**Kick-off: table-top robot for arm therapy**

Our therapists treat stroke patients in day rooms that we equip ourselves. They need a robot that moves the patient's hand in the plane of a table while the patient plays reaching and tracing games. It must lead the hand, resist it, or give way to it.

**Needs**
- Twenty a year. Cost matters a great deal: this is a cheap product, repaired by our own technicians with ordinary tools and parts.
- The hand holds an upright grip with at least 85 mm of free length, and moves anywhere in an oval 500 mm wide and 250 mm deep.
- Hand force in any direction there: 20 N steadily, 25 N for moments, never above 35 N. Hand speed up to 0.5 m/s.
- The grip also carries 1 kg of resting hand. A 50 N sideways push on it must do no harm.
- Sessions follow one another all day, indoors, at up to 25 °C.
- The patient looks over the machine at a screen, so nothing but the grip and its mounting may stand higher than 160 mm.
- The fixed part takes at most 350 × 350 mm of table. One therapist carries the machine: 3.5 kg at most.

**What it fits**
- Tables 1,200 × 1,000 mm with 13 mm compact-laminate tops, drilled to suit. M6 bolts come up from below. All moving parts stay over the table.
- Our control box: 24 V DC, a CAN pair, and a 24 V, 20 mA stop loop. Steady draw at most 120 W. The stop button, a pulled cable or overheating must stop all drive.
- Someone will catch the cables: 60 N must not reach the connectors.

**Shop**
We have lathes, mills, printers, saws, a welding bay and an electronics bench. Suppliers offer sheet work, castings, mouldings, powder printing, coatings and circuit boards.

# The design

**What the hand asks for**

The forces are small but act far from any support. 20 N at 0.6 m is already 12 N·m. The machine must also feel the hand and yield to it, so friction and moving mass matter as much as strength. The resting hand's 1 kg is best sent straight down to the table, which keeps that weight off the links.

**Steering a hand without covering the table**

A gantry needs rails at least 500 mm long, which breaks the 350 mm limit on the fixed part. A two-link arm fits, but its shoulder sees the full 12 N·m at the far edge. Its second drive, 375 g, either rides on the elbow with its wires or needs a belt.

I choose a five-bar linkage: two driven shoulders side by side and two outer links that meet at the grip. Both drives stay on the base, and no wire crosses a moving joint.

**Link lengths and the worst torque**

The shoulders are 112 mm apart, the inner links 360 mm and the outer links 400 mm. With the oval centred 480 mm in front of the shoulders, the elbows work between about 56° and 108°, well away from straight.

Shoulder torque is force × 0.36 m × sin(elbow angle) / sin(handle angle). The lever is worst at the near edge, about 0.40 m. So 20 N needs 8 N·m and 25 N needs 10 N·m. The fastest shoulder turns at 0.5 / (0.36 × sin 56°) = 1.7 rad/s, or 96°/s.

With both inner links sideways the elbows could stand 832 mm apart, more than the 800 mm of two outer links, which could then fall into line. Stop dogs keep the handle angle within 30° to 140° and the elbows within 35° to 150°.

**Drives that give way**

A high-ratio gearmotor is cheap, but a hand cannot push it back, and its current tells more of friction than of the patient. I take a brushless servo with 40:1 planetary gears, 9 N·m lasting, and limit it to 12 N·m and 180°/s. Its current is the force signal. Its crossed roller bearing carries the link, so no second bearing needs lining up.

A 7075 shaft bolts to the output. Two lugs on it meet stops 3° beyond the working range, where the zero is also taken. On the shaft sits a milled aluminium core that holds the tube. The blue toothed hub is only its printed cover, and its teeth drive nothing.

**Links at three heights**

The inner tubes lie at 91 mm, the left outer tube at 64 and the right one at 118. The right elbow is therefore the left one turned over, from the same pieces.

The tubes are carbon, 14 mm outside and 12 inside. At 12 N·m the elbow force is 33.3 N, and bending where the inner tube leaves the hub core is 33.3 × 0.285 = 9.5 N·m. Over a section modulus of 124 mm³ that is 77 MPa. Aluminium tubes, which yield at about 240 MPa, would also hold but add about 60 g to 82 g. Turned plugs keep the cross screws from crushing the 1 mm walls.

Each elbow turns on two 688 bearings. Its pivot screws clamp metal only, as nylon creeps.

**A grip that rolls**

A 12 mm ball unit under the handle carries the hand. Shims level the links, 2.5 mm either way. The upper sleeve turns on two 6800 bearings 54 mm apart. The 7075 spindle passes through them into an aluminium bush in the lower sleeve.

If the upper sleeve gives no help, 50 N at mid-grip puts 50 × 0.144 = 7.2 N·m on the 10 mm spindle, or 74 MPa. The acetal grip is its own plain bearing, with 98 mm free above its collar.

**Heat under a low deck**

Each servo hangs under a 5 mm aluminium deck, which keeps the machine low. At rating it takes 24 × 2.5 = 60 W and gives 9 × 3.77 = 34 W, so 26 W becomes heat. Still air in a closed plastic box will not carry that away all day. A finned sink hangs under the deck, and a 40 mm fan draws air through channels in the base plate. If 1.3 of the fan's free 3.1 l/s gets through, the air warms by about 17 K.

A patient who drives the servo backward makes it generate, at most 12 × 3.14 = 38 W. A 15 Ω resistor on the deck burns 26.7² / 15 = 47.5 W.

**Wires and the stop loop**

Each drive has one six-pole plug for supply, CAN and stop loop. The loop runs through both plugs and a 65 °C switch on each deck, so any break stops both drives. A tie holds the wires to a saddle on the tray. A 60 N snag acts 17 mm above the tray floor, which gives at most about 7 MPa at the foot of the 9 × 13 mm post.

**Making twenty a year**

No mould pays at this number.
- The flat base plate is milled from 12 mm ABS.
- Housings, stop blocks and rear blocks are printed in ASA, which lasts at 80 °C, while the deck's switch opens at 65 °C. Tray, bridge, side fittings and hub covers are PETG. Most are hollow and open on one side, though several still need supports.
- Elbow blocks and handle sleeves are powder-printed in nylon 12, which allows closed hollows with small emptying holes. Their bores are then machined to size.
- Pins, plugs, caps, bushes and spindle are turned; decks and hub cores are milled.
- Servos, bearings, fans, connectors and cut tubes are bought.

The side fittings, red frames and white side pieces carry no drive load.

**Putting it together and taking it apart**

Each drive is built and wired on the bench: servo, shaft, stop block and sink on the deck, then the deck onto its housing. The drives, tray and bridge are screwed to the plate from below. The links are bonded on a two-pin jig that keeps their pivots parallel. The spindle closes the loop, and the linkage drops onto both shafts with one M5 screw each. Those two screws free it again for service.

The base weighs too little to resist 25 N by friction. Four threaded bushes take the M6 bolts and stand on the table, so the bolts squeeze the plate by only 0.1 mm.

**Check against the brief**

- Oval 500 × 250 mm: met everywhere, with all joints inside their stops: elbows as above, handle 80° to 131°, shoulders 10° to 79° of their 0° to 95°.
- 20 N steady: met, 8 of 9 N·m at the worst place; at the far edge 9 N·m gives 25 N. 25 N for moments: met, 10 of 12 N·m.
- Never above 35 N: missed. The controller is to hold 28 N, but if it fails the hardware sets no such limit. At full stretch 12 N·m can push 2 × 12 / (0.36 × sin 150°) × cos 18.6° = 126 N. If the 12 N·m setting is lost too, the servos' 27 N·m peak makes that 284 N. This is the main danger to the patient, so before release the grip needs a force limit that works without the controller, and that is measured to keep the hand below 35 N across the whole reach. Still to be worked out is how it holds at 25 N yet gives way before 35 N in every direction, wherever along the grip the hand pulls. The model still lacks this force limit.
- 0.5 m/s: met, 96 of 180°/s.
- Hand of 1 kg: met, on a 7 kg ball unit. 50 N push: the spindle has ample margin, as 7075-T6 yields near 480 MPa and it sees 74; the printed and bonded joints are to be tested.
- Grip length: met, 98 mm for at least 85.
- All-day use at 25 °C: to be tested. Only the air's warming is calculated; the deck's temperature, which must stay under the switch's 65 °C, is still to be worked out.
- Height: met, 139 of 160 mm at the right elbow. Fixed part: met, 280 × 281 mm of 350 × 350.
- Staying over the table: met, a sweep of about 900 mm wide and 915 mm deep from the base's rear edge, on a top of 1,200 × 1,000 mm.
- Mass: planned at 2.5 kg, and nearer 2.9 by adding up the pieces. To be weighed; either is under 3.5.
- 120 W: met. Two servos lose 52 W, the hand takes 10 W and the fans 2.4 W, together 64 W.
- Stop loop: to be tested. 60 N snag: to be tested, with 7 MPa calculated; solid PETG bears about 45, printed layers less.
- Repair with ordinary tools: partly met. The drives and the linkage unscrew, but a broken tube means a new bonded link. We therefore supply each of the four links ready bonded as a spare, to be exchanged at its screwed pivots, which adds some stock to the cost.
- Cost: not costed, which must be done before release. The two servos are the pieces to watch.

Other weak spots: gear friction blurs the force signal at light touch. That the drives give way to a weak hand isn't shown until the torque that turns them backward is measured. The servo's hole pattern must be confirmed on its drawing. A person leaning on an elbow with 100 N tilts the servo bearing with 36 N·m, and its rating for that is also to be confirmed.

design.py (build123d, millimetres) builds the pieces and their assembly, and ends with product, the parts list, where each made piece names the folder of its shop programs. Its other words: bodies: what moves as one, the first standing still; joins: how the copies of a body hold; joints: a tree, each at 0 in the pose drawn; flexible: thin and springy; loops: pins that close a linkage; cables: drawn only; order: each copy with the way it comes from, and how far; show: about six seconds of the product at work; stands: false if it is held, hung or bolted down; mounted: what a wall, door or bench holds; in_place: wound, tied or threaded where it sits; yearly: how many are made in a year; spec: the ratings, loads, sizes and flows of such a product; drives: what moves each axis; tools: tool points with their payload. Part 1 of 3:

FILE: design.py
"""RoboRehab 2D: a planar five-bar robot for arm therapy. Two bus servos steer a grip that rolls on the table."""

from math import acos, atan2, cos, degrees, dist, radians, sin, sqrt

from build123d import *


# Linkage
SPACING = 112  # between the shoulders
INNER, OUTER = 360, 400  # pivot to pivot, alike on both sides
SHOULDER_ANGLES = (-134.5, -51)  # left and right inner link, from +x
SHOULDER_LIMITS = (0, 95)  # forward from the sideways axis, kept by the controller
OVERTRAVEL = 3  # degrees past those limits to the stops, at which the zero is taken too
ELBOW_LIMITS = (35, 150)  # between the tubes, kept by stop dogs
HANDLE_LIMITS = (30, 140)  # between the tubes, kept by stop dogs
TUBE_Z = 91  # height of the inner tubes
RUN_GAP = 1  # between printed pieces that turn on each other

# Fixings and fits
M3_CLEAR, M4_CLEAR, M5_CLEAR, M6_CLEAR = 3.4, 4.5, 5.5, 6.6
M3_HEAD_BORE, M4_HEAD_BORE, M3_SINK = 6.2, 8.5, 1.8
M8_NUT = (13, 6.8)  # ISO 4032: across flats, height
M3_WASHER, M4_WASHER, M5_WASHER, M8_WASHER = (3.2, 7, 0.5), (4.3, 9, 0.8), (5.3, 10, 1), (8.4, 16, 1.6)  # ISO 7089
M3_INSERT, M4_INSERT = (4, 6, 8), (5.6, 8, 9.5)  # heat-set inserts: hole, length, depth of the hole
DOWEL_D, DOWEL_L, DOWEL_TIGHT, DOWEL_FREE = 4, 10, 3.98, 4.05  # ISO 2338 and its two reamed holes
DOWEL_IN, DOWEL_ROOM = 7, 1  # how deep it is pressed, and what a blind hole has beyond its end
LEAD_IN, END_GAP, GLUE_GAP = 0.4, 0.5, 0.05
ELBOW_BEARING = (8, 10.6, 16, 5)  # 688: bore, inner ring, outside, width
HANDLE_BEARING = (10, 12.9, 19, 5)  # 6800
JOURNAL_PLAY, SPACER_PLAY, SEAT_PRESS = 0.01, 0.1, 0.08
SEAT_LIP, LIP_PLAY = 1, 0.4  # the step under an outer ring, and the spacer's room in it, a side
SEAT_FLOAT = 0.2  # one seat of each pair is deeper, so that clamping the inner rings loads no balls
ELBOW_DOGS, HANDLE_DOGS, DOG_ARC = (11, 19.5, 5), (13, 19.5, 7), 48  # two opposite stop dogs in each free pivot: radii, height

# Base plate, tray and bridge; the plate lies flat on the table
PLATE_W, PLATE_FRONT, PLATE_REAR, PLATE_T = 280, -49, 159, 12
FLOOR = PLATE_T
HEAD_SINK = 2.5  # counterbores in the underside
WINDOWS = [(58, -29, 29), (24, -39, -15), (44, 15, 64)]  # under each servo, its lead and its plugs: width, y0, y1
POCKET_DEPTH, POCKET_R = 10, 6
PLATE_POCKETS = [(-22, 22, -21, 74)]  # x0, x1, y0, y1
BRIDGE_WINDOWS = [(-34, 34, 81, 153), (-58, 58, 96, 139)]  # right through, under the bridge
SIDE_POCKETS = [(48, 86, 78, 154), (90, 135, 136, 154), (90, 106, 104, 132), (90, 135, 50, 100), (90, 135, -44, -27)]
AIR_WAYS = [(73, 152, -13, 22), (61, 75, 52, 90), (52, 82, 142, 171)]  # each fan draws its air under the plate, from the side and from the rear
TABLE_HOLES = [(126, 31), (115, 109)]  # four M6 bushes, for bolts that come up through the table top and are as long as that needs
TABLE_BUSH_D, TABLE_BUSH_FLANGE, TABLE_BUSH_NIP = 10, (14, 2), 0.1  # its flange nips the plate, and then its foot stands on the table
SPARE_HOLES, SPARE_HOLE_D = [(-4, -38), (4, -38)], 3.4  # these and the holes in rails and rim stay empty
TRAY_W, TRAY_FRONT, RIM_TOP, RIM_W = 154, -122, 19, 13
RAIL_W, RAIL_FOOT, RAIL_TOP = 10, -115, 50
RAIL_HOLES, RIM_HOLE_Z = (-82, -88, -116), 14
RAIL_LEDGE, TRAY_DIMPLE = (2, -78), (-62, 4, 0.4)  # the rails are so much wider from that y forward; y, diameter and depth of the mark in the floor
TRAY_CELLS, TRAY_RIB, TRAY_SKIN = (4, 2), 2, 2.4  # hollows in the underside
TONGUE_W, TONGUE_REAR, TONGUE_T = 78, -29.5, 7  # under the plate
BRIDGE_W, BRIDGE_FRONT, BRIDGE_REAR, BRIDGE_TOP, BRIDGE_WALL = 124, 73, 157, 26, 2
BRIDGE_SCREWS = [(x, y) for y in (88, 147) for x in (-41, 41)]

# Drive, about its shoulder axis
DRIVE_W, DRIVE_FRONT, DRIVE_REAR, WALL, CORNER_R = 62, -43, 77, 3, 2
DECK_Z, DECK_T = 64, 5
DECK_TOP = DECK_Z + DECK_T
DECK_NOTCH = (2, 0.6)  # in the front edge, before each screw
BOX_W, BOX_TOP = 49, 62  # connector box
PORT_W, PORT_Z = 22, (19, 53.4)
BOSS_D, BOSS_H, POST, CORBEL = 9, 13, 8, 10
PANELS = [(-30, 14), (32, 63)]  # between its posts the side walls are thinner, and leave the servo its room: y0, y1
BOX_HOLLOW = (15.5, 22.5, -47, -42, 58)  # on each side of the port: x0, x1, y0, y1, top
FOOT_SCREWS = [(x, y) for y in (-36, 70) for x in (-24.5, 24.5)]
FOOT_DOWELS, DECK_DOWELS = [(11, -44.5), (0, 71)], [(0, -37), FOOT_SCREWS[3]]  # they set the shoulder axis and carry its torque
DECK_SCREWS = [(-13.5, -37), (13.5, -37), (-27, 23), (27, 23)]
STEP_W, STEP_L, STEP_TOP = 48, 57, 80
STEP_RIB_X, STEP_RIB = 15, (2, 0.8)
STEP_SCREWS = [(x, y) for y in (-24.5, 24.5) for x in (-20, 20)]
STEP_BORE, SPIGOT_D, SPIGOT_L, SPIGOT_PLAY = 37, 41, 2, 0.3
REAR_FRONT, REAR_TOP, COVER_WALL = 29, 103, 2
REAR_PEGS, PEG, PEG_HOLE = [(24.5, 35.5), (-24.5, 70.5)], (5, 4), 5.5
CAP_D, CAP_H, CAP_Y, CAP_SINK, CAP_EDGE = 31, 18, 56, (12, 4.8), 0.8
LAMP_AT, LAMP_D, AIR_HOLE_AT, AIR_HOLE_D = (-17, 66), 4, (-18, 56), 2.5
LABEL_AT, LABEL = (22, 67), (12, 14, 0.4)
COVER_SEAM_Z, COVER_EYE_Z, COVER_EYE = 98, 97, (5, 0.8)  # the line along each side, and the sunk air hole in the front: diameter, depth
VENT_W, VENT_PITCH, VENTS, COVER_VENT = 3, 6, 6, (79, 95)  # slots in the rear block's back, from and to
CONE_D, CONE_TIP_D, CONE_L, CONE_FLOOR, CONE_AT = 44, 26, 16, 4, (55, 74)  # white side piece: its y and z
CONE_HOLLOW = [(10, 0), (39, 0), (39, 2.5), (25, 12.5), (10, 5)]  # diameter, height; its roof prints without support

# Damiao DM-J4340P-2EC servo; the crossed roller bearing of its output carries the link
SERVO_D, SERVO_H, SERVO_PCD, SERVO_THREAD = 57, 55.5, 50, 7
HORN_D, HORN_T, HORN_IN, HORN_PCD, HORN_THREAD = 35, 1, 8, 27, 7
HORN_DOWELS = (23, 2, 60)  # circle, count, first angle
REGISTER_PLAY, REGISTER_DEPTH, SERVO_ROOM = 0.1, 1, 58
SERVO_Z = DECK_Z + REGISTER_DEPTH

# Cooling: the air passes under the servo, up its back and through the heat sink's fins, and the fan blows it out at the rear
SINK_W, SINK_Y, SINK_T, SINK_SCREWS = 54, (31, 53), 3, [(-23.5, 44), (23.5, 44)]
FINS, FIN_T, FIN_PITCH, FIN_H = 17, 0.5, 2.3, 36
FAN_S, FAN_T, FAN_PITCH, FAN_HOLE, FAN_BORE, FAN_TIP, FAN_HUB = 40, 10, 32, 3.5, 37.4, 36.2, 21  # axial fan 40 x 10
FAN_STRUTS, FAN_STRUT, FAN_BLADES, FAN_LEANS, FAN_WIRE = 3, (3.8, 2), 7, (48, 28), 1.2
FAN_GAP, FAN_SCREW = 0.4, (4.2, 13)  # fan and baffles end so far under deck and sink
FAN_Z = DECK_Z - FAN_GAP - FAN_S / 2
FAN_SCREWS = [(side * FAN_PITCH / 2, FAN_Z + FAN_PITCH / 2) for side in (-1, 1)]  # x, z
SHELF_FRONT, SHELF_T = 36, 2  # the shelf and two baffles leave the air no way but through the fins
GRILLE_SLOTS, GRILLE_SLOT, GRILLE_PITCH = 7, 4, 5.4
LEAD_WINDOW = (-20, 59.5, 14, 7)  # in line through shelf and deck, for the clamp board's two leads and their plugs: middle, width, depth

# Shoulder shaft and hub core
SHAFT_Z = SERVO_Z + HORN_T
SHAFT_H, SHAFT_SEAT = STEP_TOP + RUN_GAP - SHAFT_Z, 5  # to the hub's face, and under the horn screws
STOP_R, STOP_W, STOP_Z, STOP_ROOT = 22, 9, (3.5, 11.5), 1.6  # two opposite stop lugs
PILOT_D, PILOT_H, PILOT_PLAY, SHAFT_THREAD = 12, 5, 0.04, 13
HUB_DOWEL = (11, 0)  # one dowel, so that the hub goes on one way only
SHAFT_DOWEL_IN = 6  # all three dowels are pressed into the shaft, which spares the servo's bearing
CORE_DISC, CORE_T, CORE_W, CORE_BLEND, CORE_HEAD, CORE_PLAY = 34, 9, 17, 7, (49, 75), 0.2

# Boards and plugs
BOARD_T = 1.6
INLET_BOARD, INLET_Y, SLOT_PLAY = (36, 41), -37.5, 0.3
INLET_Z = FLOOR + INLET_BOARD[1] / 2
INLET_AT, PIGTAIL_AT, PIGTAIL_PITCH, PIGTAIL_HOLE = (0, 0), (2, -14.5), 4.8, 1.6
RIBBON_AT, RIBBON_PITCH, RIBBON_HOLE = (14, -2.1), 4.2, 0.85  # where the clamp board's lead is soldered in
CLAMP_BOARD, CLAMP_Y, STANDOFF_H = (38, 40), 53, 8
CLAMP_SCREWS, BOARD_HOLE, STANDOFF_D = [(-14.5, -15.5), (14.5, 15.5)], 3.2, 6
CLAMP_PLUGS, COLUMN_HOLE = {4: (-10.5, 4, 90), 2: (-7.5, 16, 0)}, 10.5  # place and turn by their poles, so that they can't be swapped: inlet's lead, fan
# Brake resistor and thermal switch lie on the deck, and their legs are bent up into the clamp board
TO247 = {"at": (-4, 42), "body": (15.8, -6.1, 14.6, 5), "tab": (6.1, 5, 3.6), "legs": (10.9, 1.2, 0.6, 18.5), "hole": 1.5}  # lengths from the screw
TO220 = {"at": (-9, 66.5), "body": (10, 3.7, 13, 4.5), "tab": (2.8, 1.3, 3.5), "legs": (5.08, 0.8, 0.5, 16), "hole": 1.1}
MICROFIT = (12.6, 7.4, 9.9)  # Molex Micro-Fit 3.0, 2 x 3
CRADLE_W, CRADLE_OUT, CRADLE_RISE = 21, 3, 3  # under and beside the plug's boot: it takes side pulls off the socket's pins
BOOT, LATCH_RAMP, LATCH, LATCH_PAD = (16, 14, 11), 1.4, (4, 1.5, 6), (6, 1.5, 6)
EH_PITCH, EH_W, EH_MOUTH, EH_H, EH_MATED = 2.5, 3.8, 2.6, 6, 8  # JST EH
XT30_NOSE, XT30_BODY = (13, 5, 10), (15, 6, 9)  # Amass XT30 (2+2): width, height, length
SERVO_PLUG_X, SERVO_PLUG_Y, SERVO_PLUG_Z, PLUG_GRIP = 8, 19, -48.5, 0.02

# Side fitting and red frame of the right side; those of the left are their mirror
NOSE = (97, 114, -31, 14, 50)  # x0, x1, y0, y1, top
SOLE = (93.5, 118.5, -36.5, 14, 18)
TRUNK = (95, 117, 11, 60, 52)
LIP = (95, 117, 54, 60, 54.5)
CHEEK = (121, 128, 42, 82, 51)
TAIL = (105, 128, 56, 146, 27)
SADDLE = (107, 123, 86, 117, 37)
TRUNNION_AT, TRUNNION_D = (53, 41), 9
FITTING_HOLLOWS = [(99, 112, -29, 13, 47), (97, 115, 13, 41, 49), (97, 115, 43, 57, 49), (123, 126, 45, 79, 43), (107, 126, 62, 127, 25), (107, 126, 129, 144, 25)]
FITTING_BOSS = 11  # round each screw, in those hollows
SADDLE_POCKETS, SADDLE_POCKET = (94, 109), 12
FITTING_SCREWS, FITTING_TOP_SCREW, FITTING_SINK = [(105.5, -20), (118, 128)], (106, 42), 5
FRAME, FRAME_WALL, FRAME_FLOOR = (89, 123, -41, 10, 22), 4, 2
FRAME_RISE, FRAME_EAR = 32, (-17, -5, 42)

# Hub and tubes
HUB_D, HUB_H, HUB_ROOT_D, HUB_TEETH, HUB_HOLE = 48, 20, 43, 24, 9
HUB_BOSS = 15  # round it the hub is hollow
TOOTH_ROOT_W, TOOTH_TIP_W = 4.4, 2.6
ARM_L, ARM_ROOT_W, ARM_W = 77, 23, 20
ARM_SLOT, ARM_SLOT_X, ARM_SLOT_DEPTH = (25, 7), 35, 9
SEAM = (0.6, 0.3)  # the fine lines on the hub's arm and across the square blocks: width, depth
TUBE_D, TUBE_BORE, SOCKET_D = 14, 12, 14.1
PIN_D, PIN_IN, PIN_SEAT, PIN_BORE = 3.2, 13, 8.4, 9  # cross screw: hole in the tube, from the tube's end, seat from its axis, counterbore
HUB_PIN, BLOCK_PIN, LOWER_PIN, UPPER_PIN = 66, 31, 40, 28  # cross screws, from the pivots
HUB_PIN_BORE = 7
PLUG_D, PLUG_L, PLUG_BORE = 11.9, 26, 7
PLUG_FLANGE, PLUG_SLOT = (13.4, 1.5), (2, 1)  # stops on the tube's end and on the socket's floor; the slot lies as the cross hole does

# Elbow
BLOCK_W, BLOCK_H, BLOCK_R, EDGE = 50, 26, 4, 1
STEPPED_L, STEP_H, STEP_X, NOTCH_R, STEPPED_NECK = 40, 8, 1, 15, (20, 7)
SQUARE_FRONT, SQUARE_BACK, SQUARE_R, SQUARE_NECK, SQUARE_SEAM_X = 38, 24, 22, (17, 3), 24
SPINE_W, POWDER_HOLE_Y, POWDER_HOLE_D = 22, 16, 5  # each block is hollow round a spine that joins pivot and socket, and empties between the blocks
ELBOW_PIN_D, ELBOW_FLANGE, ELBOW_THREAD = 12, (18, 2), 11
PIVOT_CAP_D, PIVOT_CAP_H, PIVOT_CAP_NOSE, PIVOT_CAP_BORE, PIVOT_CAP_RECESS = 19, 7, 1, (10, 5), (22, 0.5)
LEVEL = BLOCK_H + RUN_GAP  # the outer tubes lie this far under and over the inner ones

# Handle, by heights above the table
LOWER_D, LOWER_Z = 45, (37, 68)
UPPER_D, UPPER_Z = 44, (69, 128)
UPPER_HOLLOW, UPPER_HOLLOW_TOP = (37, 79, 107), 119  # diameter, from, to, and higher opposite the lug; the powder leaves by the bore
SLEEVE_D, SLEEVE_Z = 40, (129, 164)
LOWER_LUG, UPPER_LUG, UPPER_NECK = (49, 23, 24, 7), (35, 20, 20, 5), (17, 3)  # reach, width, height, corner
POINT_R, POINT_ANGLE, POINT_T, POINT_TIP_R, POINT_BLEND = 30, 88, 4, 3, (4, 8)
TIP_SCREW_Z, TIP_SCREW_SEAT, TIP_SLOT_Z, TIP_SLOT, TIP_HEAD_SLOT = 47, 21.5, 50, 14, 16.6
GRIP_D, GRIP_TOP_D, GRIP_Z, GRIP_DOME, GRIP_PIP = 32, 27, (131, 262), 2, 1.2
GRIP_BORE, GRIP_PLAY, GRIP_HOLLOW = (14, 68), 0.15, (13.8, 118)  # the acetal grip is its own plain bearing on the spindle
GRIP_SCREW_Z, GRIP_SCREW_SEAT, GRIP_GROOVE = 148, 17.6, (10, 5)  # the screw's end runs free in the groove and keeps the grip on
SLEEVE_PLAY, NUT_ROOM, NUT_ROOM_Z = 0.4, 20, 26
SPINDLE_Z, SPINDLE_COLLAR_D, SPINDLE_END, TOMMY_D = (43, 205), 20, (11, 10), 4  # a bar in its end holds it against the nut
WEB_Z, NUT_Z = 58, 53  # the bush's shoulder bears under the sleeve's web, and the spindle's nut under the bush's floor
BUSH_D, BUSH_NECK_D, BUSH_FOOT, BUSH_GLUE_GAP = 36, 18, 38, 0.1  # its two seats; they take the hand's moment over 30 mm
BUSH_GROOVE, BUSH_WINDOW = (35, 54, 57), 8.5  # a key for the epoxy: diameter, from, to; the hole that the tip's screw passes
TIP_D, TIP_END_D, TIP_Z, TIP_PLAY = 32, 21, (11, 19), 0.5
SHIM, SHIMS = (22, 32, 0.5), 5  # DIN 988; from none to ten of them level the links
TIP_TOP = NUT_Z - SHIMS * SHIM[2]
BALL_D, CUP_D, CUP_Z, CUP_MOUTH_D, CUP_PRESS = 12, 16, (3.5, 9, 21), 12, 0.15

# Harness
LEAD_D, CORE_D, LOOM_D, PIGTAIL_D, RIBBON_T = 4.5, 1.6, 9, 4, 1.6
JOINER, JOINER_AT, JOINER_TURN = (38, 15, 12), (82, -136, 25), (0, 8, -29)
JOINER_BAND = (2, 1)  # the rib round its mouth: width, height
TIES = [((114, -150, 19), -38), ((183, -204, 11), -43)]
LEADS = [(LEAD_D, "black pvc", -2.3, 1), (LEAD_D, "black pvc", 2.3, 1), (CORE_D, "red pvc", -3.2, -2), (CORE_D, "white pvc", -1.4, -2.2),
         (CORE_D, "yellow pvc", 1.4, -2.2), (CORE_D, "red pvc", 3.2, -2)]  # across, up
ANCHORS = [((-46, -86, 25), -46), ((58, -86, 32), -72)]  # strain relief: a tie holds each drive's wires on a saddle of the tray, at that place and heading
BUNDLE = (9, -3, 3.2)  # the six wires, drawn tight: width, underside, top
SADDLE_L, SADDLE_BAR, SADDLE_TUNNEL = 13, 3, (4.6, 2.4)  # under the wires
LEAD_WAYS = [[((-10, -104, 23), (0.95, -0.3, 0)), ((62, -125, 28), (0.87, -0.48, 0)),
              ((101, -147, 22), (0.87, -0.48, -0.15)), ((112, -153, 18), (0.79, -0.62, -0.15)), ((181, -206, 9), (0.73, -0.68, -0.1))],
             [((68, -103, 32), (0.65, -0.75, -0.05)), ((84, -118, 28), (0.68, -0.7, -0.25)),
              ((116, -147, 21), (0.79, -0.62, -0.15)), ((185, -202, 13), (0.73, -0.68, -0.1))]]
LOOM_WAYS = [[((181, -206, 9), (0.73, -0.68, -0.1)), ((226, -248, 4.5), (0.76, -0.65, 0)), ((300, -297, 4.5), (0.9, -0.44, 0)), ((440, -329, 4.5), (1, -0.1, 0))],
             [((185, -202, 13), (0.73, -0.68, -0.1)), ((232, -241, 4.5), (0.76, -0.65, 0)), ((304, -289, 4.5), (0.9, -0.44, 0)), ((441, -320, 4.5), (1, -0.1, 0))]]
TIE_BUNDLE, TIE_W, TIE_T, TIE_HEAD = 16, 3.6, 1.2, (6.4, 6.2, 4.6)

CUT = Mode.SUBTRACT
ON_FLOOR = (Align.CENTER, Align.CENTER, Align.MIN)


def polar(r, angle, about=(0, 0)):
    return about[0] + r * cos(radians(angle)), about[1] + r * sin(radians(angle))


def ring_of(pcd, count=4, start=45):
    return [polar(pcd / 2, start + 360 * k / count) for k in range(count)]


def both_sides(points):
    return [(side * x, y) for side in (-1, 1) for x, y in points]


def block(x0, x1, y0, y1, z0, z1, r=0, mode=Mode.ADD):
    """An upright block with corners of radius r."""
    with BuildSketch(Plane.XY.offset(z0), mode=Mode.PRIVATE) as plan:
        with Locations(((x0 + x1) / 2, (y0 + y1) / 2)):
            RectangleRounded(abs(x1 - x0), y1 - y0, r) if r else Rectangle(abs(x1 - x0), y1 - y0)
    extrude(plan.sketch, z1 - z0, mode=mode)


def posts(points, d, z0, z1, mode=Mode.ADD):
    with Locations(*[(x, y, min(z0, z1)) for x, y in points]):
        Cylinder(d / 2, abs(z1 - z0), align=ON_FLOOR, mode=mode)


def holes(points, d, z0, z1):
    posts(points, d, z0, z1, CUT)


def bore(d, z0, z1, lead_in=0, at=((0, 0),)):
    """Upright holes, on the z axis unless placed, with a chamfer at the mouth z0."""
    holes(at, d, z0, z1)
    if lead_in:
        with Locations(*[Plane((x, y, z0), z_dir=(0, 0, z1 - z0)) for x, y in at]):
            Cone(d / 2 + lead_in, d / 2, lead_in, align=ON_FLOOR, mode=CUT)


def insert_holes(points, insert, z, way):
    holes(points, insert[0], z, z + way * insert[2])


def corbel(wall, nose, y, z, height):
    """A boss on a side wall, from its face at z; beyond that height it runs back into the wall at 45 degrees, and so prints without support."""
    slope = abs(wall - nose) * (1 if height > 0 else -1)
    with BuildSketch(Plane.XZ.offset(-y), mode=Mode.PRIVATE) as section:
        Polygon((wall, z), (nose, z), (nose, z + height), (wall, z + height + slope), align=None)
    extrude(section.sketch, BOSS_D / 2, both=True)


def through_rear_wall():
    return Plane.XZ.offset(-DRIVE_REAR)


def lead_window(z0, z1):
    x, y, w, d = LEAD_WINDOW
    block(x - w / 2, x + w / 2, y - d / 2, y + d / 2, z0, z1, WALL, CUT)


def across(at, heading):
    """The upright plane across a cable that runs level on that heading."""
    return Plane(at, (*polar(1, heading + 90), 0), (*polar(1, heading), 0))


def leg_holes(case):
    """Where a power part's two legs meet the clamp board."""
    (x, y), (pitch, _, _, reach) = case["at"], case["legs"]
    return [(x + reach, y - CLAMP_Y + side * pitch / 2) for side in (-1, 1)]


def along_x(d, x0, x1, y=0, z=0, mode=Mode.ADD):
    with Locations(Plane((min(x0, x1), y, z), z_dir=(1, 0, 0))):
        Cylinder(d / 2, abs(x1 - x0), align=ON_FLOOR, mode=mode)


def side_profile(points, x0, x1, mode=Mode.ADD):
    """An outline in y and z, drawn through from x0 to x1."""
    with BuildSketch(Plane.YZ.offset(x0), mode=Mode.PRIVATE) as side:
        Polygon(*points, align=None)
    extrude(side.sketch, x1 - x0, dir=(1, 0, 0), mode=mode)


def turned(profile, mode=Mode.ADD):
    """A half section of (diameter, z) points, revolved about z."""
    with BuildSketch(Plane.XZ, mode=Mode.PRIVATE) as section:
        Polygon(*[(d / 2, z) for d, z in profile], align=None)
    revolve(section.sketch, Axis.Z, mode=mode)


def hexagon(flats, z0, z1, mode=Mode.ADD):
    with BuildSketch(Plane.XY.offset(z0), mode=Mode.PRIVATE) as plan:
        RegularPolygon(flats / 2, 6, major_radius=False)
    extrude(plan.sketch, z1 - z0, mode=mode)


def socket_floor(pin_x):
    return pin_x - PIN_IN - PLUG_FLANGE[1]


def tube_socket(pin_x, mouth, z=0, sides=(1,)):
    """Socket for a 14 mm tube along x, with a seat for the cross screw on top, or on both sides of a piece that is used either way up."""
    along_x(SOCKET_D, socket_floor(pin_x), mouth, z=z, mode=CUT)
    with Locations(Plane((mouth, 0, z), z_dir=(-1, 0, 0))):
        Cone(SOCKET_D / 2 + LEAD_IN, SOCKET_D / 2, LEAD_IN, align=ON_FLOOR, mode=CUT)
    for side in sides:
        holes([(pin_x, 0)], M3_CLEAR, z, z + side * PIN_SEAT)
        holes([(pin_x, 0)], PIN_BORE, z + side * PIN_SEAT, z + side * BLOCK_H / 2)


def bearing_seats(bearing, z0, z1):
    """A seat in each end of a bore, with a step for the outer rings."""
    bore(bearing[2] - 2 * SEAT_LIP, z0, z1)
    bore(bearing[2] - SEAT_PRESS, z0, z0 + bearing[3] + SEAT_FLOAT, LEAD_IN)
    bore(bearing[2] - SEAT_PRESS, z1, z1 - bearing[3], LEAD_IN)


def ring_seat(bearing):
    """The diameter of a face that bears on the inner ring alone."""
    return bearing[1] - SPACER_PLAY


def sectors(radii, middle, arc, z0, z1, mode=Mode.ADD):
    """Two opposite sectors of a ring."""
    for start in (middle - arc / 2, middle - arc / 2 + 180):
        with BuildSketch(Plane.XZ.rotated((0, 0, start)), mode=Mode.PRIVATE) as section:
            with Locations((sum(radii) / 2, (z0 + z1) / 2)):
                Rectangle(radii[1] - radii[0], abs(z1 - z0))
        revolve(section.sketch, Axis.Z, arc, mode=mode)


def stop_dogs(dogs, limits, z, way):
    sectors(dogs[:2], 90 - sum(limits) / 2, DOG_ARC, z, z + way * dogs[2])


def stop_pockets(dogs, limits, z, way):
    """In these the dogs of the other piece run from one limit to the other."""
    sectors((dogs[0] - END_GAP, dogs[1] + END_GAP), 90, limits[1] - limits[0] + DOG_ARC, z, z + way * (dogs[2] - RUN_GAP + END_GAP), CUT)


SHOULDERS = [(-SPACING / 2, 0), (SPACING / 2, 0)]
ELBOWS = [polar(INNER, angle, at) for angle, at in zip(SHOULDER_ANGLES, SHOULDERS)]
CHORD = degrees(atan2(ELBOWS[1][1] - ELBOWS[0][1], ELBOWS[1][0] - ELBOWS[0][0]))
SPLAY = degrees(acos(dist(*ELBOWS) / 2 / OUTER))
OUTER_ANGLES = (CHORD - SPLAY, CHORD + SPLAY - 180)
HANDLE = polar(OUTER, OUTER_ANGLES[0], ELBOWS[0])
ELBOW_ANGLES = (SHOULDER_ANGLES[0] + 180 - OUTER_ANGLES[0], OUTER_ANGLES[1] - SHOULDER_ANGLES[1] + 180)

DRIVE_SCREWS = [(at[0] + x, y) for at in SHOULDERS for x, y in FOOT_SCREWS]
TRAY_SCREWS = [(x, y) for x, y in DRIVE_SCREWS if abs(x) < TONGUE_W / 2 and y < TONGUE_REAR]
BASE_SCREWS = DRIVE_SCREWS + BRIDGE_SCREWS + both_sides(FITTING_SCREWS)
TUBE_LENGTHS = {"inner": INNER - HUB_PIN - BLOCK_PIN + 2 * PIN_IN,
                "left": OUTER - LOWER_PIN - BLOCK_PIN + 2 * PIN_IN,
                "right": OUTER - UPPER_PIN - BLOCK_PIN + 2 * PIN_IN}
DRIVE_DOWELS = [(at[0] + x, y) for at in SHOULDERS for x, y in FOOT_DOWELS]
SERVO_SCREWS, HORN_SCREWS = ring_of(SERVO_PCD, 6, 30), ring_of(HORN_PCD, 6, 30)
DECK_TAPS = {3: [(x, CLAMP_Y + y) for x, y in CLAMP_SCREWS] + [TO247["at"], TO220["at"]] + SINK_SCREWS, 4: [(0, CAP_Y)]}
SPACERS = {"elbow": (ELBOW_BEARING, BLOCK_H), "handle": (HANDLE_BEARING, UPPER_Z[1] - UPPER_Z[0])}


# Base

def plate_pockets():
    """All that is milled into the underside: x0, x1, y0, y1, depth."""
    lightening = PLATE_POCKETS + SIDE_POCKETS + AIR_WAYS + [(-x1, -x0, y0, y1) for x0, x1, y0, y1 in SIDE_POCKETS + AIR_WAYS]
    windows = BRIDGE_WINDOWS + [(x - w / 2, x + w / 2, y0, y1) for x, _ in SHOULDERS for w, y0, y1 in WINDOWS]
    rebate = (-TONGUE_W / 2 - END_GAP, TONGUE_W / 2 + END_GAP, PLATE_FRONT - 2 * POCKET_R, TONGUE_REAR + RUN_GAP, TONGUE_T)
    return [*[(*pocket, POCKET_DEPTH) for pocket in lightening], *[(*window, PLATE_T) for window in windows], rebate]


def make_base_plate():
    with BuildPart() as plate:
        block(-PLATE_W / 2, PLATE_W / 2, PLATE_FRONT, PLATE_REAR, 0, FLOOR)
        for *plan, depth in plate_pockets():
            block(*plan, 0, depth, POCKET_R, CUT)
        holes(BASE_SCREWS, M4_CLEAR, 0, FLOOR)
        holes(BASE_SCREWS, M4_HEAD_BORE, 0, HEAD_SINK)
        holes(both_sides([FITTING_TOP_SCREW]), M4_INSERT[0], 0, FLOOR)
        holes(both_sides(TABLE_HOLES), TABLE_BUSH_D, 0, FLOOR)
        holes(DRIVE_DOWELS, DOWEL_TIGHT, 0, FLOOR)
        holes(SPARE_HOLES, SPARE_HOLE_D, 0, FLOOR)
    return plate.part


def table_bush_outline():
    d, (flange, t) = TABLE_BUSH_D - 2 * GLUE_GAP, TABLE_BUSH_FLANGE
    return [(d - 2 * LEAD_IN, TABLE_BUSH_NIP), (d, TABLE_BUSH_NIP + LEAD_IN), (d, FLOOR), (flange, FLOOR), (flange, FLOOR + t)]


def make_table_bush():
    outline = table_bush_outline()
    with BuildPart() as bush:
        turned([(6, outline[0][1]), *outline, (6, outline[-1][1])])  # M6
    return bush.part


def saddle(at, heading):
    """A post that reaches down into the tray's ribs. The wires lie on it, and their tie runs through its tunnel, under a rounded bar."""
    (w, seat, _), (length, height) = BUNDLE, SADDLE_TUNNEL
    with BuildSketch(across(at, heading), mode=Mode.PRIVATE) as post:
        with Locations((0, seat)):
            Rectangle(w, at[2] + seat, align=(Align.CENTER, Align.MAX))
    extrude(post.sketch, SADDLE_L / 2, both=True)
    with BuildSketch(across(at, heading), mode=Mode.PRIVATE) as tunnel:
        with Locations((0, seat)):
            Rectangle(w + 2 * END_GAP, SADDLE_BAR + height, align=(Align.CENTER, Align.MAX))
            RectangleRounded(w, SADDLE_BAR, EDGE, align=(Align.CENTER, Align.MAX), mode=CUT)
    extrude(tunnel.sketch, length / 2, both=True, mode=CUT)


def make_tray():
    half, front, back = TRAY_W / 2, TRAY_FRONT + RIM_W, PLATE_FRONT - END_GAP - TRAY_RIB
    pitch = [(size + TRAY_RIB) / count for size, count in zip((TRAY_W - 2 * RAIL_W, back - front), TRAY_CELLS)]
    with BuildPart() as tray:
        block(-half, half, TRAY_FRONT, PLATE_FRONT, 0, FLOOR)
        block(-half, half, TRAY_FRONT, TRAY_FRONT + RIM_W, FLOOR, RIM_TOP)
        rail = [(TRAY_FRONT, FLOOR), (PLATE_FRONT - END_GAP, FLOOR), (PLATE_FRONT - END_GAP, RAIL_TOP), (RAIL_FOOT, RIM_TOP), (TRAY_FRONT, RIM_TOP)]
        for x in (-half, half - RAIL_W):
            side_profile(rail, x, x + RAIL_W)
        chamfer(tray.edges().filter_by(Axis.Z).group_by(Axis.Y)[0], EDGE / 2)
        ledge, step = RAIL_LEDGE
        top = RIM_TOP + (RAIL_TOP - RIM_TOP) * (step - RAIL_FOOT) / (PLATE_FRONT - END_GAP - RAIL_FOOT)
        for x in (RAIL_W - half, half - RAIL_W - ledge):
            side_profile([(RAIL_FOOT, FLOOR), (step, FLOOR), (step, top), (RAIL_FOOT, RIM_TOP)], x, x + ledge)
        for x in (RAIL_W - half, half - RAIL_W - SEAM[0]):  # the line between rail and rim
            block(x, x + SEAM[0], TRAY_FRONT, RAIL_FOOT - EDGE, RIM_TOP - SEAM[1], RIM_TOP, 0, CUT)
        holes([(0, TRAY_DIMPLE[0])], TRAY_DIMPLE[1], FLOOR - TRAY_DIMPLE[2], FLOOR)
        block(-TONGUE_W / 2, TONGUE_W / 2, PLATE_FRONT - 2 * POCKET_R, TONGUE_REAR, 0, TONGUE_T, POCKET_R)
        for y0, y1, rows, top in ((front, back, TRAY_CELLS[1], FLOOR), (TRAY_FRONT + TRAY_RIB, front - TRAY_RIB, 1, RIM_TOP)):
            with BuildSketch():
                with Locations((0, (y0 + y1) / 2)), GridLocations(*pitch, TRAY_CELLS[0], rows):
                    RectangleRounded(pitch[0] - TRAY_RIB, (y1 - y0 + TRAY_RIB) / rows - TRAY_RIB, CORNER_R)
            extrude(amount=top - TRAY_SKIN, mode=CUT)
        hollow = [(RAIL_FOOT, 0), (back, 0), (back, RAIL_TOP - 2 * TRAY_RIB), (RAIL_FOOT, RIM_TOP - WALL)]
        for x in (-half, half - RAIL_W):
            side_profile(hollow, x + TRAY_RIB, x + RAIL_W - TRAY_RIB, CUT)
        for at, heading in ANCHORS:
            saddle(at, heading)
        holes(TRAY_SCREWS, M4_CLEAR, 0, FLOOR)
        holes(TRAY_SCREWS, M4_HEAD_BORE, 0, HEAD_SINK)
        holes(both_sides([(half - RAIL_W / 2, y) for y in RAIL_HOLES]), SPARE_HOLE_D, FLOOR, RAIL_TOP)
        with Locations(Plane((0, TRAY_FRONT, RIM_HOLE_Z), z_dir=(0, 1, 0))):
            Cylinder(SPARE_HOLE_D / 2, RIM_W / 2, align=ON_FLOOR, mode=CUT)
        holes(SPARE_HOLES, SPARE_HOLE_D, 0, FLOOR)
    return tray.part


def make_bridge():
    half, gap = BRIDGE_W / 2, (SPACING - DRIVE_W) / 2 - END_GAP
    front = DRIVE_REAR + END_GAP
    with BuildPart() as bridge:
        block(-half, half, front, BRIDGE_REAR, FLOOR, BRIDGE_TOP, CORNER_R)
        block(-gap, gap, BRIDGE_FRONT, front, FLOOR, BRIDGE_TOP)
        chamfer(bridge.edges().group_by(Axis.Z)[-1], EDGE / 2)
        block(BRIDGE_WALL - half, half - BRIDGE_WALL, front + BRIDGE_WALL, BRIDGE_REAR - BRIDGE_WALL, FLOOR, BRIDGE_TOP - BRIDGE_WALL, 0, CUT)
        for x in (BRIDGE_SCREWS[0][0], 0, BRIDGE_SCREWS[1][0]):  # ribs
            block(x - BRIDGE_WALL / 2, x + BRIDGE_WALL / 2, front + BRIDGE_WALL, BRIDGE_REAR - BRIDGE_WALL, FLOOR, BRIDGE_TOP - BRIDGE_WALL)
        posts(BRIDGE_SCREWS, BOSS_D + 2, FLOOR, BRIDGE_TOP - BRIDGE_WALL)
        insert_holes(BRIDGE_SCREWS, M4_INSERT, FLOOR, 1)
    return bridge.part


def make_right_side_fitting():
    with BuildPart() as fitting:
        block(*NOSE[:4], FLOOR, NOSE[4])
        fillet(fitting.edges().filter_by(Axis.X).group_by(Axis.Z)[-1].sort_by(Axis.Y)[0], WALL)
        block(*CHEEK[:4], FLOOR, CHEEK[4])
        fillet(fitting.edges(Select.LAST).filter_by(Axis.X).group_by(Axis.Z)[-1], (CHEEK[3] - CHEEK[2]) / 3)
        for x0, x1, y0, y1, top in (SOLE, TRUNK, LIP, TAIL, SADDLE):
            block(x0, x1, y0, y1, FLOOR, top, EDGE)
        along_x(TRUNNION_D, TRUNK[1] - EDGE, CHEEK[0], *TRUNNION_AT)
        for *plan, top in FITTING_HOLLOWS:
            block(*plan, FLOOR, top, 0, CUT)
        for at, top in zip([*FITTING_SCREWS, FITTING_TOP_SCREW], (NOSE[4], TAIL[4], TRUNK[4])):
            posts([at], FITTING_BOSS, FLOOR, top)
        block(FRAME[0], FRAME[1], FRAME[2], FRAME[3] + END_GAP, FLOOR, FLOOR + FRAME_FLOOR, 0, CUT)  # over the frame's floor
        with BuildSketch(Plane.XY.offset(TAIL[4])):
            with Locations(*[(sum(SADDLE[:2]) / 2, y) for y in SADDLE_POCKETS]):
                RectangleRounded(SADDLE_POCKET, SADDLE_POCKET, CORNER_R)
        extrude(amount=SADDLE[4] - TAIL[4], mode=CUT)
        holes(TABLE_HOLES[1:], TABLE_BUSH_FLANGE[0] + 2 * EDGE, FLOOR, FLOOR + TABLE_BUSH_FLANGE[1] + POCKET_R)  # over the rear bush and its bolt's end
        holes([FITTING_TOP_SCREW], M4_CLEAR, FLOOR, TRUNK[4])
        holes([FITTING_TOP_SCREW], M4_HEAD_BORE, TRUNK[4] - FITTING_SINK, TRUNK[4])
        holes(FITTING_SCREWS, M4_INSERT[0], FLOOR, FLOOR + FRAME_FLOOR + M4_INSERT[2])
    return fitting.part


def make_left_side_fitting():
    with BuildPart() as fitting:
        add(make_right_side_fitting())
        mirror(about=Plane.YZ, mode=Mode.REPLACE)
    return fitting.part


def make_right_frame():
    x0, x1, y0, y1, top = FRAME
    with BuildPart() as frame:
        block(x0, x1, y0, y1 + FRAME_WALL, FLOOR, FRAME_EAR[2], FRAME_WALL)
        block(x0 + FRAME_WALL, x1 - FRAME_WALL, y0 + FRAME_WALL, y1 + 2 * FRAME_WALL, FLOOR + FRAME_FLOOR, FRAME_EAR[2], EDGE, CUT)
        low = [(y0, FLOOR), (y1, FLOOR), (y1, FRAME_RISE), (y0 + 2 * FRAME_WALL, top), (y0, top)]
        side_profile(low, x0, x1, Mode.INTERSECT)
        rim = [edge for face in frame.faces() if face.normal_at().Z > 0.5 and face.center().Z > top - EDGE for edge in face.edges()]
        chamfer([edge for edge in rim if rim.count(edge) == 1 and edge.center().Y < y1 - EDGE], CAP_EDGE)
        ear = [(FRAME_EAR[0] - 2 * FRAME_WALL, top), (y1, top), (y1, FRAME_RISE), (FRAME_EAR[1], FRAME_EAR[2]), (FRAME_EAR[0], FRAME_EAR[2])]
        side_profile(ear, x0, x0 + FRAME_WALL)
        holes(FITTING_SCREWS[:1], M4_CLEAR, FLOOR, top)
    return frame.part


def make_left_frame():
    with BuildPart() as frame:
        add(make_right_frame())
        mirror(about=Plane.YZ, mode=Mode.REPLACE)
    return frame.part


# Drive

def make_drive_housing():
    half, inside, room = DRIVE_W / 2, DRIVE_W / 2 - WALL, SERVO_ROOM / 2
    slot_x, slot_top, front = INLET_BOARD[0] / 2 + SLOT_PLAY, PORT_Z[1], DRIVE_FRONT + WALL
    rear, foot = FOOT_SCREWS[3][1] - BOSS_D / 2 - EDGE, FLOOR + BOSS_H
    fan_x, shelf, behind_boot = FAN_S / 2 + SLOT_PLAY, FAN_Z - FAN_S / 2, INLET_Y - MICROFIT[2] - SLOT_PLAY
    with BuildPart() as housing:
        block(-half, half, DRIVE_FRONT, DRIVE_REAR, FLOOR, DECK_Z, CORNER_R)
        chamfer(housing.edges().group_by(Axis.Z)[-1], EDGE / 2)
        block(-BOX_W / 2, BOX_W / 2, PLATE_FRONT, DRIVE_FRONT + WALL, FLOOR, BOX_TOP, EDGE)
        chamfer(housing.edges().filter_by(Axis.X).group_by(Axis.Y)[0].sort_by(Axis.Z)[-1], EDGE / 2)
        block(-inside, inside, front, DRIVE_REAR - WALL, FLOOR, DECK_Z, EDGE, CUT)
        for y0, y1 in PANELS:
            block(-room, room, y0, y1, FLOOR, DECK_Z, 0, CUT)
        for side, top in ((-1, foot), (1, DECK_Z)):  # posts for the inlet board, bosses and corbels
            for x, height in ((slot_x + CORNER_R, DECK_Z), (inside + EDGE, foot)):
                block(side * (slot_x - CORNER_R), side * x, front - EDGE, FOOT_SCREWS[0][1] + BOSS_D / 2 + END_GAP, FLOOR, height)
            block(side * (FOOT_SCREWS[3][0] - BOSS_D / 2 - EDGE), side * (inside + EDGE), rear, DRIVE_REAR - EDGE, FLOOR, top)
            corbel(side * inside, side * (DECK_SCREWS[3][0] - POST / 2), DECK_SCREWS[3][1], DECK_Z, -CORBEL)
            block(side * BOX_HOLLOW[0], side * BOX_HOLLOW[1], *BOX_HOLLOW[2:4], FLOOR, BOX_HOLLOW[4], 0, CUT)
        block(-inside, inside, front - EDGE, DECK_SCREWS[0][1] + BOSS_D / 2, slot_top, DECK_Z)  # beam for the front screws
        block(-BOSS_D / 2, BOSS_D / 2, FOOT_DOWELS[1][1] - BOSS_D / 2, DRIVE_REAR - EDGE, FLOOR, foot)
        block(-slot_x, slot_x, INLET_Y - SLOT_PLAY, INLET_Y + BOARD_T + SLOT_PLAY, FLOOR, slot_top, 0, CUT)  # the inlet board slides in from below
        block(-MICROFIT[0] / 2 - SLOT_PLAY, MICROFIT[0] / 2 + SLOT_PLAY, behind_boot, front, FLOOR, PORT_Z[0], 0, CUT)  # and its socket behind the sill
        with BuildSketch(Plane.XZ.offset(-PLATE_FRONT)):
            with Locations((0, sum(PORT_Z) / 2)):
                RectangleRounded(PORT_W, PORT_Z[1] - PORT_Z[0], CORNER_R)
        extrude(amount=PLATE_FRONT - front, mode=CUT)
        plug_z = INLET_Z + INLET_AT[1]
        block(-CRADLE_W / 2, CRADLE_W / 2, PLATE_FRONT - CRADLE_OUT, behind_boot, PORT_Z[0] - CORNER_R, plug_z + CRADLE_RISE)
        block(-PORT_W / 2, PORT_W / 2, PLATE_FRONT, behind_boot, PORT_Z[0], plug_z + CRADLE_RISE)
        with BuildSketch(Plane.XZ.offset(-behind_boot)):
            with Locations((0, plug_z)):
                RectangleRounded(BOOT[0] + 2 * SLOT_PLAY, BOOT[1] + 2 * SLOT_PLAY, POCKET_R + SLOT_PLAY)
        extrude(amount=BOOT[2], mode=CUT)
        block(-room, room, SHELF_FRONT, DRIVE_REAR - WALL, shelf - SHELF_T, shelf)
        for side in (-1, 1):
            block(side * fan_x, side * room, SHELF_FRONT, SHELF_FRONT + SHELF_T, shelf, DECK_Z - SINK_T - FAN_GAP)
        block(-fan_x, fan_x, SINK_Y[1], DRIVE_REAR - WALL, shelf, DECK_Z, 0, CUT)  # the fan stands on the shelf, between the corner blocks
        lead_window(shelf - SHELF_T, shelf)
        with BuildSketch(through_rear_wall()):  # the grille is the fan's finger guard
            with Locations((0, FAN_Z)):
                with GridLocations(GRILLE_PITCH, 0, GRILLE_SLOTS, 1):
                    Rectangle(GRILLE_SLOT, FAN_S)
                Circle(FAN_BORE / 2, mode=Mode.INTERSECT)
            with Locations(*FAN_SCREWS):
                Circle(M4_CLEAR / 2)
        extrude(amount=WALL, mode=CUT)
        holes(STEP_SCREWS, M3_HEAD_BORE + 2 * LEAD_IN, DECK_Z - HEAD_SINK, DECK_Z)  # room for the heads under the deck
        insert_holes(FOOT_SCREWS, M4_INSERT, FLOOR, 1)
        insert_holes(DECK_SCREWS, M3_INSERT, DECK_Z, -1)
        bore(DOWEL_FREE, FLOOR, FLOOR + DOWEL_L - DOWEL_IN + DOWEL_ROOM + END_GAP, LEAD_IN, FOOT_DOWELS)
        bore(DOWEL_TIGHT, DECK_Z, DECK_Z - DOWEL_IN - DOWEL_ROOM, LEAD_IN, DECK_DOWELS)
    return housing.part


def make_deck():
    """Aluminium: it carries the servo, and leads its heat and that of the brake resistor to the heat sink."""
    half = DRIVE_W / 2
    with BuildPart() as deck:
        block(-half, half, DRIVE_FRONT, DRIVE_REAR, DECK_Z, DECK_TOP, CORNER_R)
        chamfer(deck.edges().filter_by(Plane.XY), EDGE / 2)
        bore(SERVO_D + REGISTER_PLAY, DECK_Z, SERVO_Z, LEAD_IN)
        bore(SPIGOT_D, DECK_TOP, DECK_Z, LEAD_IN)
        holes(DECK_SCREWS + STEP_SCREWS + SERVO_SCREWS, M3_CLEAR, DECK_Z, DECK_TOP)
        holes(DECK_SCREWS[:2] + SERVO_SCREWS, M3_HEAD_BORE, DECK_TOP - M3_SINK, DECK_TOP)
        for x, y in DECK_SCREWS[:2]:
            block(x - DECK_NOTCH[0] / 2, x + DECK_NOTCH[0] / 2, DRIVE_FRONT, y, DECK_TOP - DECK_NOTCH[1], DECK_TOP, 0, CUT)
        bore(DOWEL_FREE, DECK_Z, DECK_Z + DOWEL_L - DOWEL_IN + DOWEL_ROOM, LEAD_IN, DECK_DOWELS)
        holes(REAR_PEGS, PEG_HOLE, DECK_Z, DECK_TOP)
        for d, points in DECK_TAPS.items():
            holes(points, d, DECK_Z, DECK_TOP)
        lead_window(DECK_Z, DECK_TOP)
    return deck.part


def make_heat_sink():
    """It hangs under the deck, on thermal paste."""
    root = DECK_Z - SINK_T
    with BuildPart() as sink:
        block(-SINK_W / 2, SINK_W / 2, *SINK_Y, root, DECK_Z)
        with BuildSketch(Plane.XY.offset(root)):
            with Locations((0, sum(SINK_Y) / 2)), GridLocations(FIN_PITCH, 0, FINS, 1):
                Rectangle(FIN_T, SINK_Y[1] - SINK_Y[0])
        extrude(amount=-FIN_H)
        holes(SINK_SCREWS, M3_CLEAR, root, DECK_Z)
    return sink.part

def make_right_stop_block():
    """The step under the hub. The shaft's lugs run in its two pockets and meet their ends."""
    first, last = -SHOULDER_LIMITS[1] - OVERTRAVEL, OVERTRAVEL - SHOULDER_LIMITS[0]
    with BuildPart() as step:
        block(-STEP_W / 2, STEP_W / 2, -STEP_L / 2, STEP_L / 2, DECK_TOP, STEP_TOP, EDGE)
        chamfer(step.edges().group_by(Axis.Z)[-1], EDGE / 2)
        for x in (-STEP_RIB_X, STEP_RIB_X):
            block(x - STEP_RIB[0] / 2, x + STEP_RIB[0] / 2, -STEP_L / 2 - STEP_RIB[1], -STEP_L / 2, DECK_TOP, STEP_TOP - EDGE)
        posts([(0, 0)], SPIGOT_D - SPIGOT_PLAY, DECK_TOP - SPIGOT_L, DECK_TOP)
        chamfer(step.edges().group_by(Axis.Z)[0], LEAD_IN)
        bore(STEP_BORE, DECK_TOP - SPIGOT_L, STEP_TOP)
        with BuildSketch(Plane.XY.offset(DECK_TOP - SPIGOT_L)):
            start, end = polar(STOP_W / 2, first - 90), polar(STOP_W / 2, last + 90)
            for turn in (0, 180):
                Polygon(start, polar(STEP_W, first, start), polar(STEP_W, (first + last) / 2), polar(STEP_W, last, end), end, rotation=turn, align=None)
            Circle(STOP_R + LEAD_IN, mode=Mode.INTERSECT)
        extrude(amount=SHAFT_Z + STOP_Z[1] + END_GAP - DECK_TOP + SPIGOT_L, mode=CUT)
        insert_holes(STEP_SCREWS, M3_INSERT, DECK_TOP, 1)
    return step.part


def make_left_stop_block():
    with BuildPart() as step:
        add(make_right_stop_block())
        mirror(about=Plane.YZ, mode=Mode.REPLACE)
    return step.part


def make_rear_block():
    half, inside, roof = DRIVE_W / 2, DRIVE_W / 2 - COVER_WALL, REAR_TOP - COVER_WALL
    with BuildPart() as rear:
        block(-half, half, REAR_FRONT, DRIVE_REAR, DECK_TOP, REAR_TOP, CORNER_R + EDGE)
        chamfer(rear.edges().group_by(Axis.Z)[-1], EDGE)
        block(-inside, inside, REAR_FRONT + COVER_WALL, DRIVE_REAR - COVER_WALL, DECK_TOP, roof, 0, CUT)
        for x, y in REAR_PEGS:
            side = x / abs(x)
            corbel(side * inside, x - side * BOSS_D / 2, y, DECK_TOP, WALL)
        for side in (-1, 1):  # the white side piece goes on either side
            corbel(side * inside, side * (half - M3_INSERT[2]), CONE_AT[0], DECK_TOP, CORBEL)
            along_x(M3_INSERT[0], side * (half - M3_INSERT[2]), side * half, *CONE_AT, CUT)
        posts([(0, CAP_Y)], BOSS_D, DECK_TOP, REAR_TOP)  # the cap's screw clamps the cover down through this column
        block(-COVER_WALL / 2, COVER_WALL / 2, CAP_Y, DRIVE_REAR - COVER_WALL, roof - CORBEL, roof)  # its rib
        holes([(0, CAP_Y)], M4_CLEAR, DECK_TOP, REAR_TOP)
        posts(REAR_PEGS, PEG[0], DECK_TOP - PEG[1], DECK_TOP)
        chamfer(rear.edges().group_by(Axis.Z)[0], LEAD_IN)
        holes([LAMP_AT], LAMP_D, roof, REAR_TOP)  # the supply lamp shines through
        with Locations((*LABEL_AT, REAR_TOP - LABEL[2])):  # recess for the rating plate
            Box(*LABEL, align=ON_FLOOR, mode=CUT)
        holes([AIR_HOLE_AT], AIR_HOLE_D, roof, REAR_TOP)
        for d, depth in (COVER_EYE, (AIR_HOLE_D, COVER_WALL)):
            with Locations(Plane((0, REAR_FRONT, COVER_EYE_Z), z_dir=(0, 1, 0))):
                Cylinder(d / 2, depth, align=ON_FLOOR, mode=CUT)
        for side in (-1, 1):
            block(side * (half - SEAM[1]), side * half, REAR_FRONT, DRIVE_REAR, COVER_SEAM_Z, COVER_SEAM_Z + SEAM[0], 0, CUT)
        with BuildSketch(through_rear_wall()):
            with Locations((0, sum(COVER_VENT) / 2)), GridLocations(VENT_PITCH, 0, VENTS, 1):
                SlotOverall(COVER_VENT[1] - COVER_VENT[0], VENT_W, rotation=90)
        extrude(amount=WALL, mode=CUT)
    return rear.part


def cap_outline(d, h, c):
    return [(d - 2 * LEAD_IN, 0), (d, LEAD_IN), (d, h - c), (d - 2 * c, h)]


def make_round_cap():
    with BuildPart() as cap:
        turned([(0, 0), *cap_outline(CAP_D, CAP_H, CAP_EDGE), (0, CAP_H)])
        bore(M4_CLEAR, 0, CAP_H)
        bore(CAP_SINK[0], CAP_H, CAP_H - CAP_SINK[1])
    return cap.part


def make_side_piece():
    with BuildPart() as cone:
        turned([(0, 0), (CONE_D, 0), (CONE_D, WALL), (CONE_TIP_D, CONE_L), (0, CONE_L)])
        fillet(cone.edges().group_by(Axis.Z)[-1], WALL)
        turned(CONE_HOLLOW, CUT)
        bore(M3_CLEAR, 0, CONE_L)
        bore(M3_HEAD_BORE, CONE_L, CONE_FLOOR)
    return cone.part


def shaft_outline():
    pilot, top = PILOT_D - PILOT_PLAY, SHAFT_H + PILOT_H
    return [(HORN_D - 2 * LEAD_IN, 0), (HORN_D, LEAD_IN), (HORN_D, STOP_Z[0]), (2 * STOP_R, STOP_Z[0]), (2 * STOP_R, STOP_Z[1]), (HORN_D, STOP_Z[1]),
            (HORN_D, SHAFT_H - LEAD_IN), (HORN_D - 2 * LEAD_IN, SHAFT_H), (pilot, SHAFT_H), (pilot, top - EDGE), (pilot - 2 * EDGE, top)]


def make_shoulder_shaft():
    top = SHAFT_H + PILOT_H
    with BuildPart() as shaft:
        turned([(0, 0), *shaft_outline(), (0, top)])
        with BuildSketch(Plane.XY.offset(STOP_Z[0])) as waste:  # the collar is cut back to two lugs
            Circle(HORN_D)
            Circle(HORN_D / 2, mode=CUT)
            Rectangle(2 * HORN_D, STOP_W, mode=CUT)
            fillet(waste.vertices().filter_by(lambda v: abs(v.X) < STOP_R and abs(abs(v.Y) - STOP_W / 2) < 0.01), STOP_ROOT)
        extrude(amount=STOP_Z[1] - STOP_Z[0], mode=CUT)
        bore(5, top, top - SHAFT_THREAD)  # M5
        bore(4.2, top, 0)
        holes(HORN_SCREWS, M3_CLEAR, 0, SHAFT_H)
        holes(HORN_SCREWS, M3_HEAD_BORE, SHAFT_SEAT, SHAFT_H)
        bore(DOWEL_TIGHT, 0, SHAFT_DOWEL_IN + DOWEL_ROOM, LEAD_IN, ring_of(*HORN_DOWELS))
        bore(DOWEL_TIGHT, SHAFT_H, SHAFT_H - SHAFT_DOWEL_IN - DOWEL_ROOM, LEAD_IN, [HUB_DOWEL])
    return shaft.part


def core_plan(z, play=0):
    """Disc and arm of the hub core."""
    with BuildSketch(Plane.XY.offset(z), mode=Mode.PRIVATE) as plan:
        Circle(CORE_DISC / 2 + play)
        Rectangle(CORE_HEAD[1] + play, CORE_W + 2 * play, align=(Align.MIN, Align.CENTER))
        fillet(plan.vertices().filter_by(lambda v: 0 < v.X < CORE_DISC / 2 and abs(v.Y) > EDGE), CORE_BLEND - play)
    return plan.sketch


def make_hub_core():
    """It takes the link's bending and torque from the tube to the shaft, inside the printed hub."""
    low = -HUB_H / 2
    with BuildPart() as core:
        extrude(core_plan(low), CORE_T)
        block(*CORE_HEAD, -CORE_W / 2, CORE_W / 2, low + CORE_T, PIN_SEAT)
        bore(M5_CLEAR, low, low + CORE_T)
        bore(PILOT_D, low, low + PILOT_H + EDGE, EDGE)
        bore(DOWEL_FREE, low, low + CORE_T, LEAD_IN, [HUB_DOWEL])
        tube_socket(HUB_PIN, CORE_HEAD[1])
    return core.part


def make_toothed_hub():
    root, tip, low = HUB_ROOT_D / 2, HUB_D / 2, -HUB_H / 2
    arm = [(0, -ARM_ROOT_W / 2), (tip, -ARM_ROOT_W / 2), (ARM_L, -ARM_W / 2), (ARM_L, ARM_W / 2), (tip, ARM_ROOT_W / 2), (0, ARM_ROOT_W / 2)]
    with BuildPart() as hub:
        with BuildSketch(Plane.XY.offset(low)):
            Circle(root)
            with BuildSketch(mode=Mode.PRIVATE) as tooth:
                Polygon((root - 1, -TOOTH_ROOT_W / 2), (tip, -TOOTH_TIP_W / 2), (tip, TOOTH_TIP_W / 2), (root - 1, TOOTH_ROOT_W / 2), align=None)
                fillet(tooth.vertices().group_by(Axis.X)[-1], EDGE)
            with PolarLocations(0, HUB_TEETH - 4, 2.5 * 360 / HUB_TEETH, (HUB_TEETH - 4) * 360 / HUB_TEETH):  # the arm stands for four teeth
                add(tooth.sketch)
            Polygon(*arm, align=None)
        extrude(amount=HUB_H)
        with BuildSketch(Plane.XY.offset(-SEAM[0] / 2)):
            for side in (-1, 1):
                flank = [(x, side * y) for x, y in arm[3:5]]
                Polygon(*[(x, y + side * EDGE) for x, y in flank], *[(x, y - side * SEAM[1]) for x, y in flank[::-1]], align=None)
        extrude(amount=SEAM[0] / 2, both=True, mode=CUT)
        block(ARM_SLOT_X - ARM_SLOT[0] / 2, ARM_SLOT_X + ARM_SLOT[0] / 2, -ARM_SLOT[1] / 2, ARM_SLOT[1] / 2, -low - ARM_SLOT_DEPTH, -low, CORNER_R, CUT)
        extrude(core_plan(low, CORE_PLAY), CORE_T, mode=CUT)
        block(CORE_HEAD[0] - CORE_PLAY, CORE_HEAD[1] + CORE_PLAY, -CORE_W / 2 - CORE_PLAY, CORE_W / 2 + CORE_PLAY, low, PIN_SEAT + CORE_PLAY, 0, CUT)
        turned([(HUB_BOSS, low + CORE_T), (CORE_DISC, low + CORE_T), (CORE_DISC, -low - COVER_WALL), (HUB_BOSS, -low - COVER_WALL)], CUT)
        bore(HUB_HOLE, -low, low)
        bore(M5_WASHER[1] + 2 * LEAD_IN, low, low + CORE_T + M5_WASHER[2] + LEAD_IN)  # holds the hub screw's washer captive
        along_x(TUBE_D + 2 * SLOT_PLAY, CORE_HEAD[1], ARM_L, mode=CUT)
        holes([(HUB_PIN, 0)], HUB_PIN_BORE, 0, -low)
    return hub.part


def spacer_outline(which):
    """Its ends bear on the inner rings; its middle keeps it centred in the bore until the pin comes."""
    bearing, width = SPACERS[which]
    length, nose, d = width - 2 * bearing[3], ring_seat(bearing), bearing[2] - 2 * (SEAT_LIP + LIP_PLAY)
    end = [(nose, 0), (nose, EDGE), (d - 2 * END_GAP, EDGE), (d, EDGE + END_GAP)]
    return end + [(d, length - z) for d, z in end[::-1]]


def make_spacer(which):
    outline, d = spacer_outline(which), SPACERS[which][0][0] + SPACER_PLAY
    length = outline[-1][1]
    with BuildPart() as spacer:
        turned([(0, 0), *outline, (0, length)])
        bore(d, 0, length, LEAD_IN)
        bore(d, length, 0, LEAD_IN)
    return spacer.part


def make_pivot_spacer():
    return make_spacer("elbow")


def make_handle_spacer():
    return make_spacer("handle")


# Links

def make_tube(which):
    with BuildPart() as tube:
        along_x(TUBE_D, 0, TUBE_LENGTHS[which])
        along_x(TUBE_BORE, 0, TUBE_LENGTHS[which], mode=CUT)
        holes([(PIN_IN, 0), (TUBE_LENGTHS[which] - PIN_IN, 0)], PIN_D, -TUBE_D, TUBE_D)
    return tube.part


def plug_outline():
    """z = 0 is the tube's end."""
    d, t = PLUG_FLANGE
    return [(PLUG_D - 2 * LEAD_IN, PLUG_L), (PLUG_D, PLUG_L - LEAD_IN), (PLUG_D, 0), (d, 0), (d, -t)]


def make_tube_plug():
    d, t = PLUG_FLANGE
    with BuildPart() as plug:
        turned([(PLUG_BORE, PLUG_L), *plug_outline(), (PLUG_BORE, -t)])
        block(-d, d, -PLUG_SLOT[0] / 2, PLUG_SLOT[0] / 2, -t, PLUG_SLOT[1] - t, 0, CUT)
        along_x(3, -PLUG_D, PLUG_D, z=PIN_IN, mode=CUT)  # M3
    return plug.part
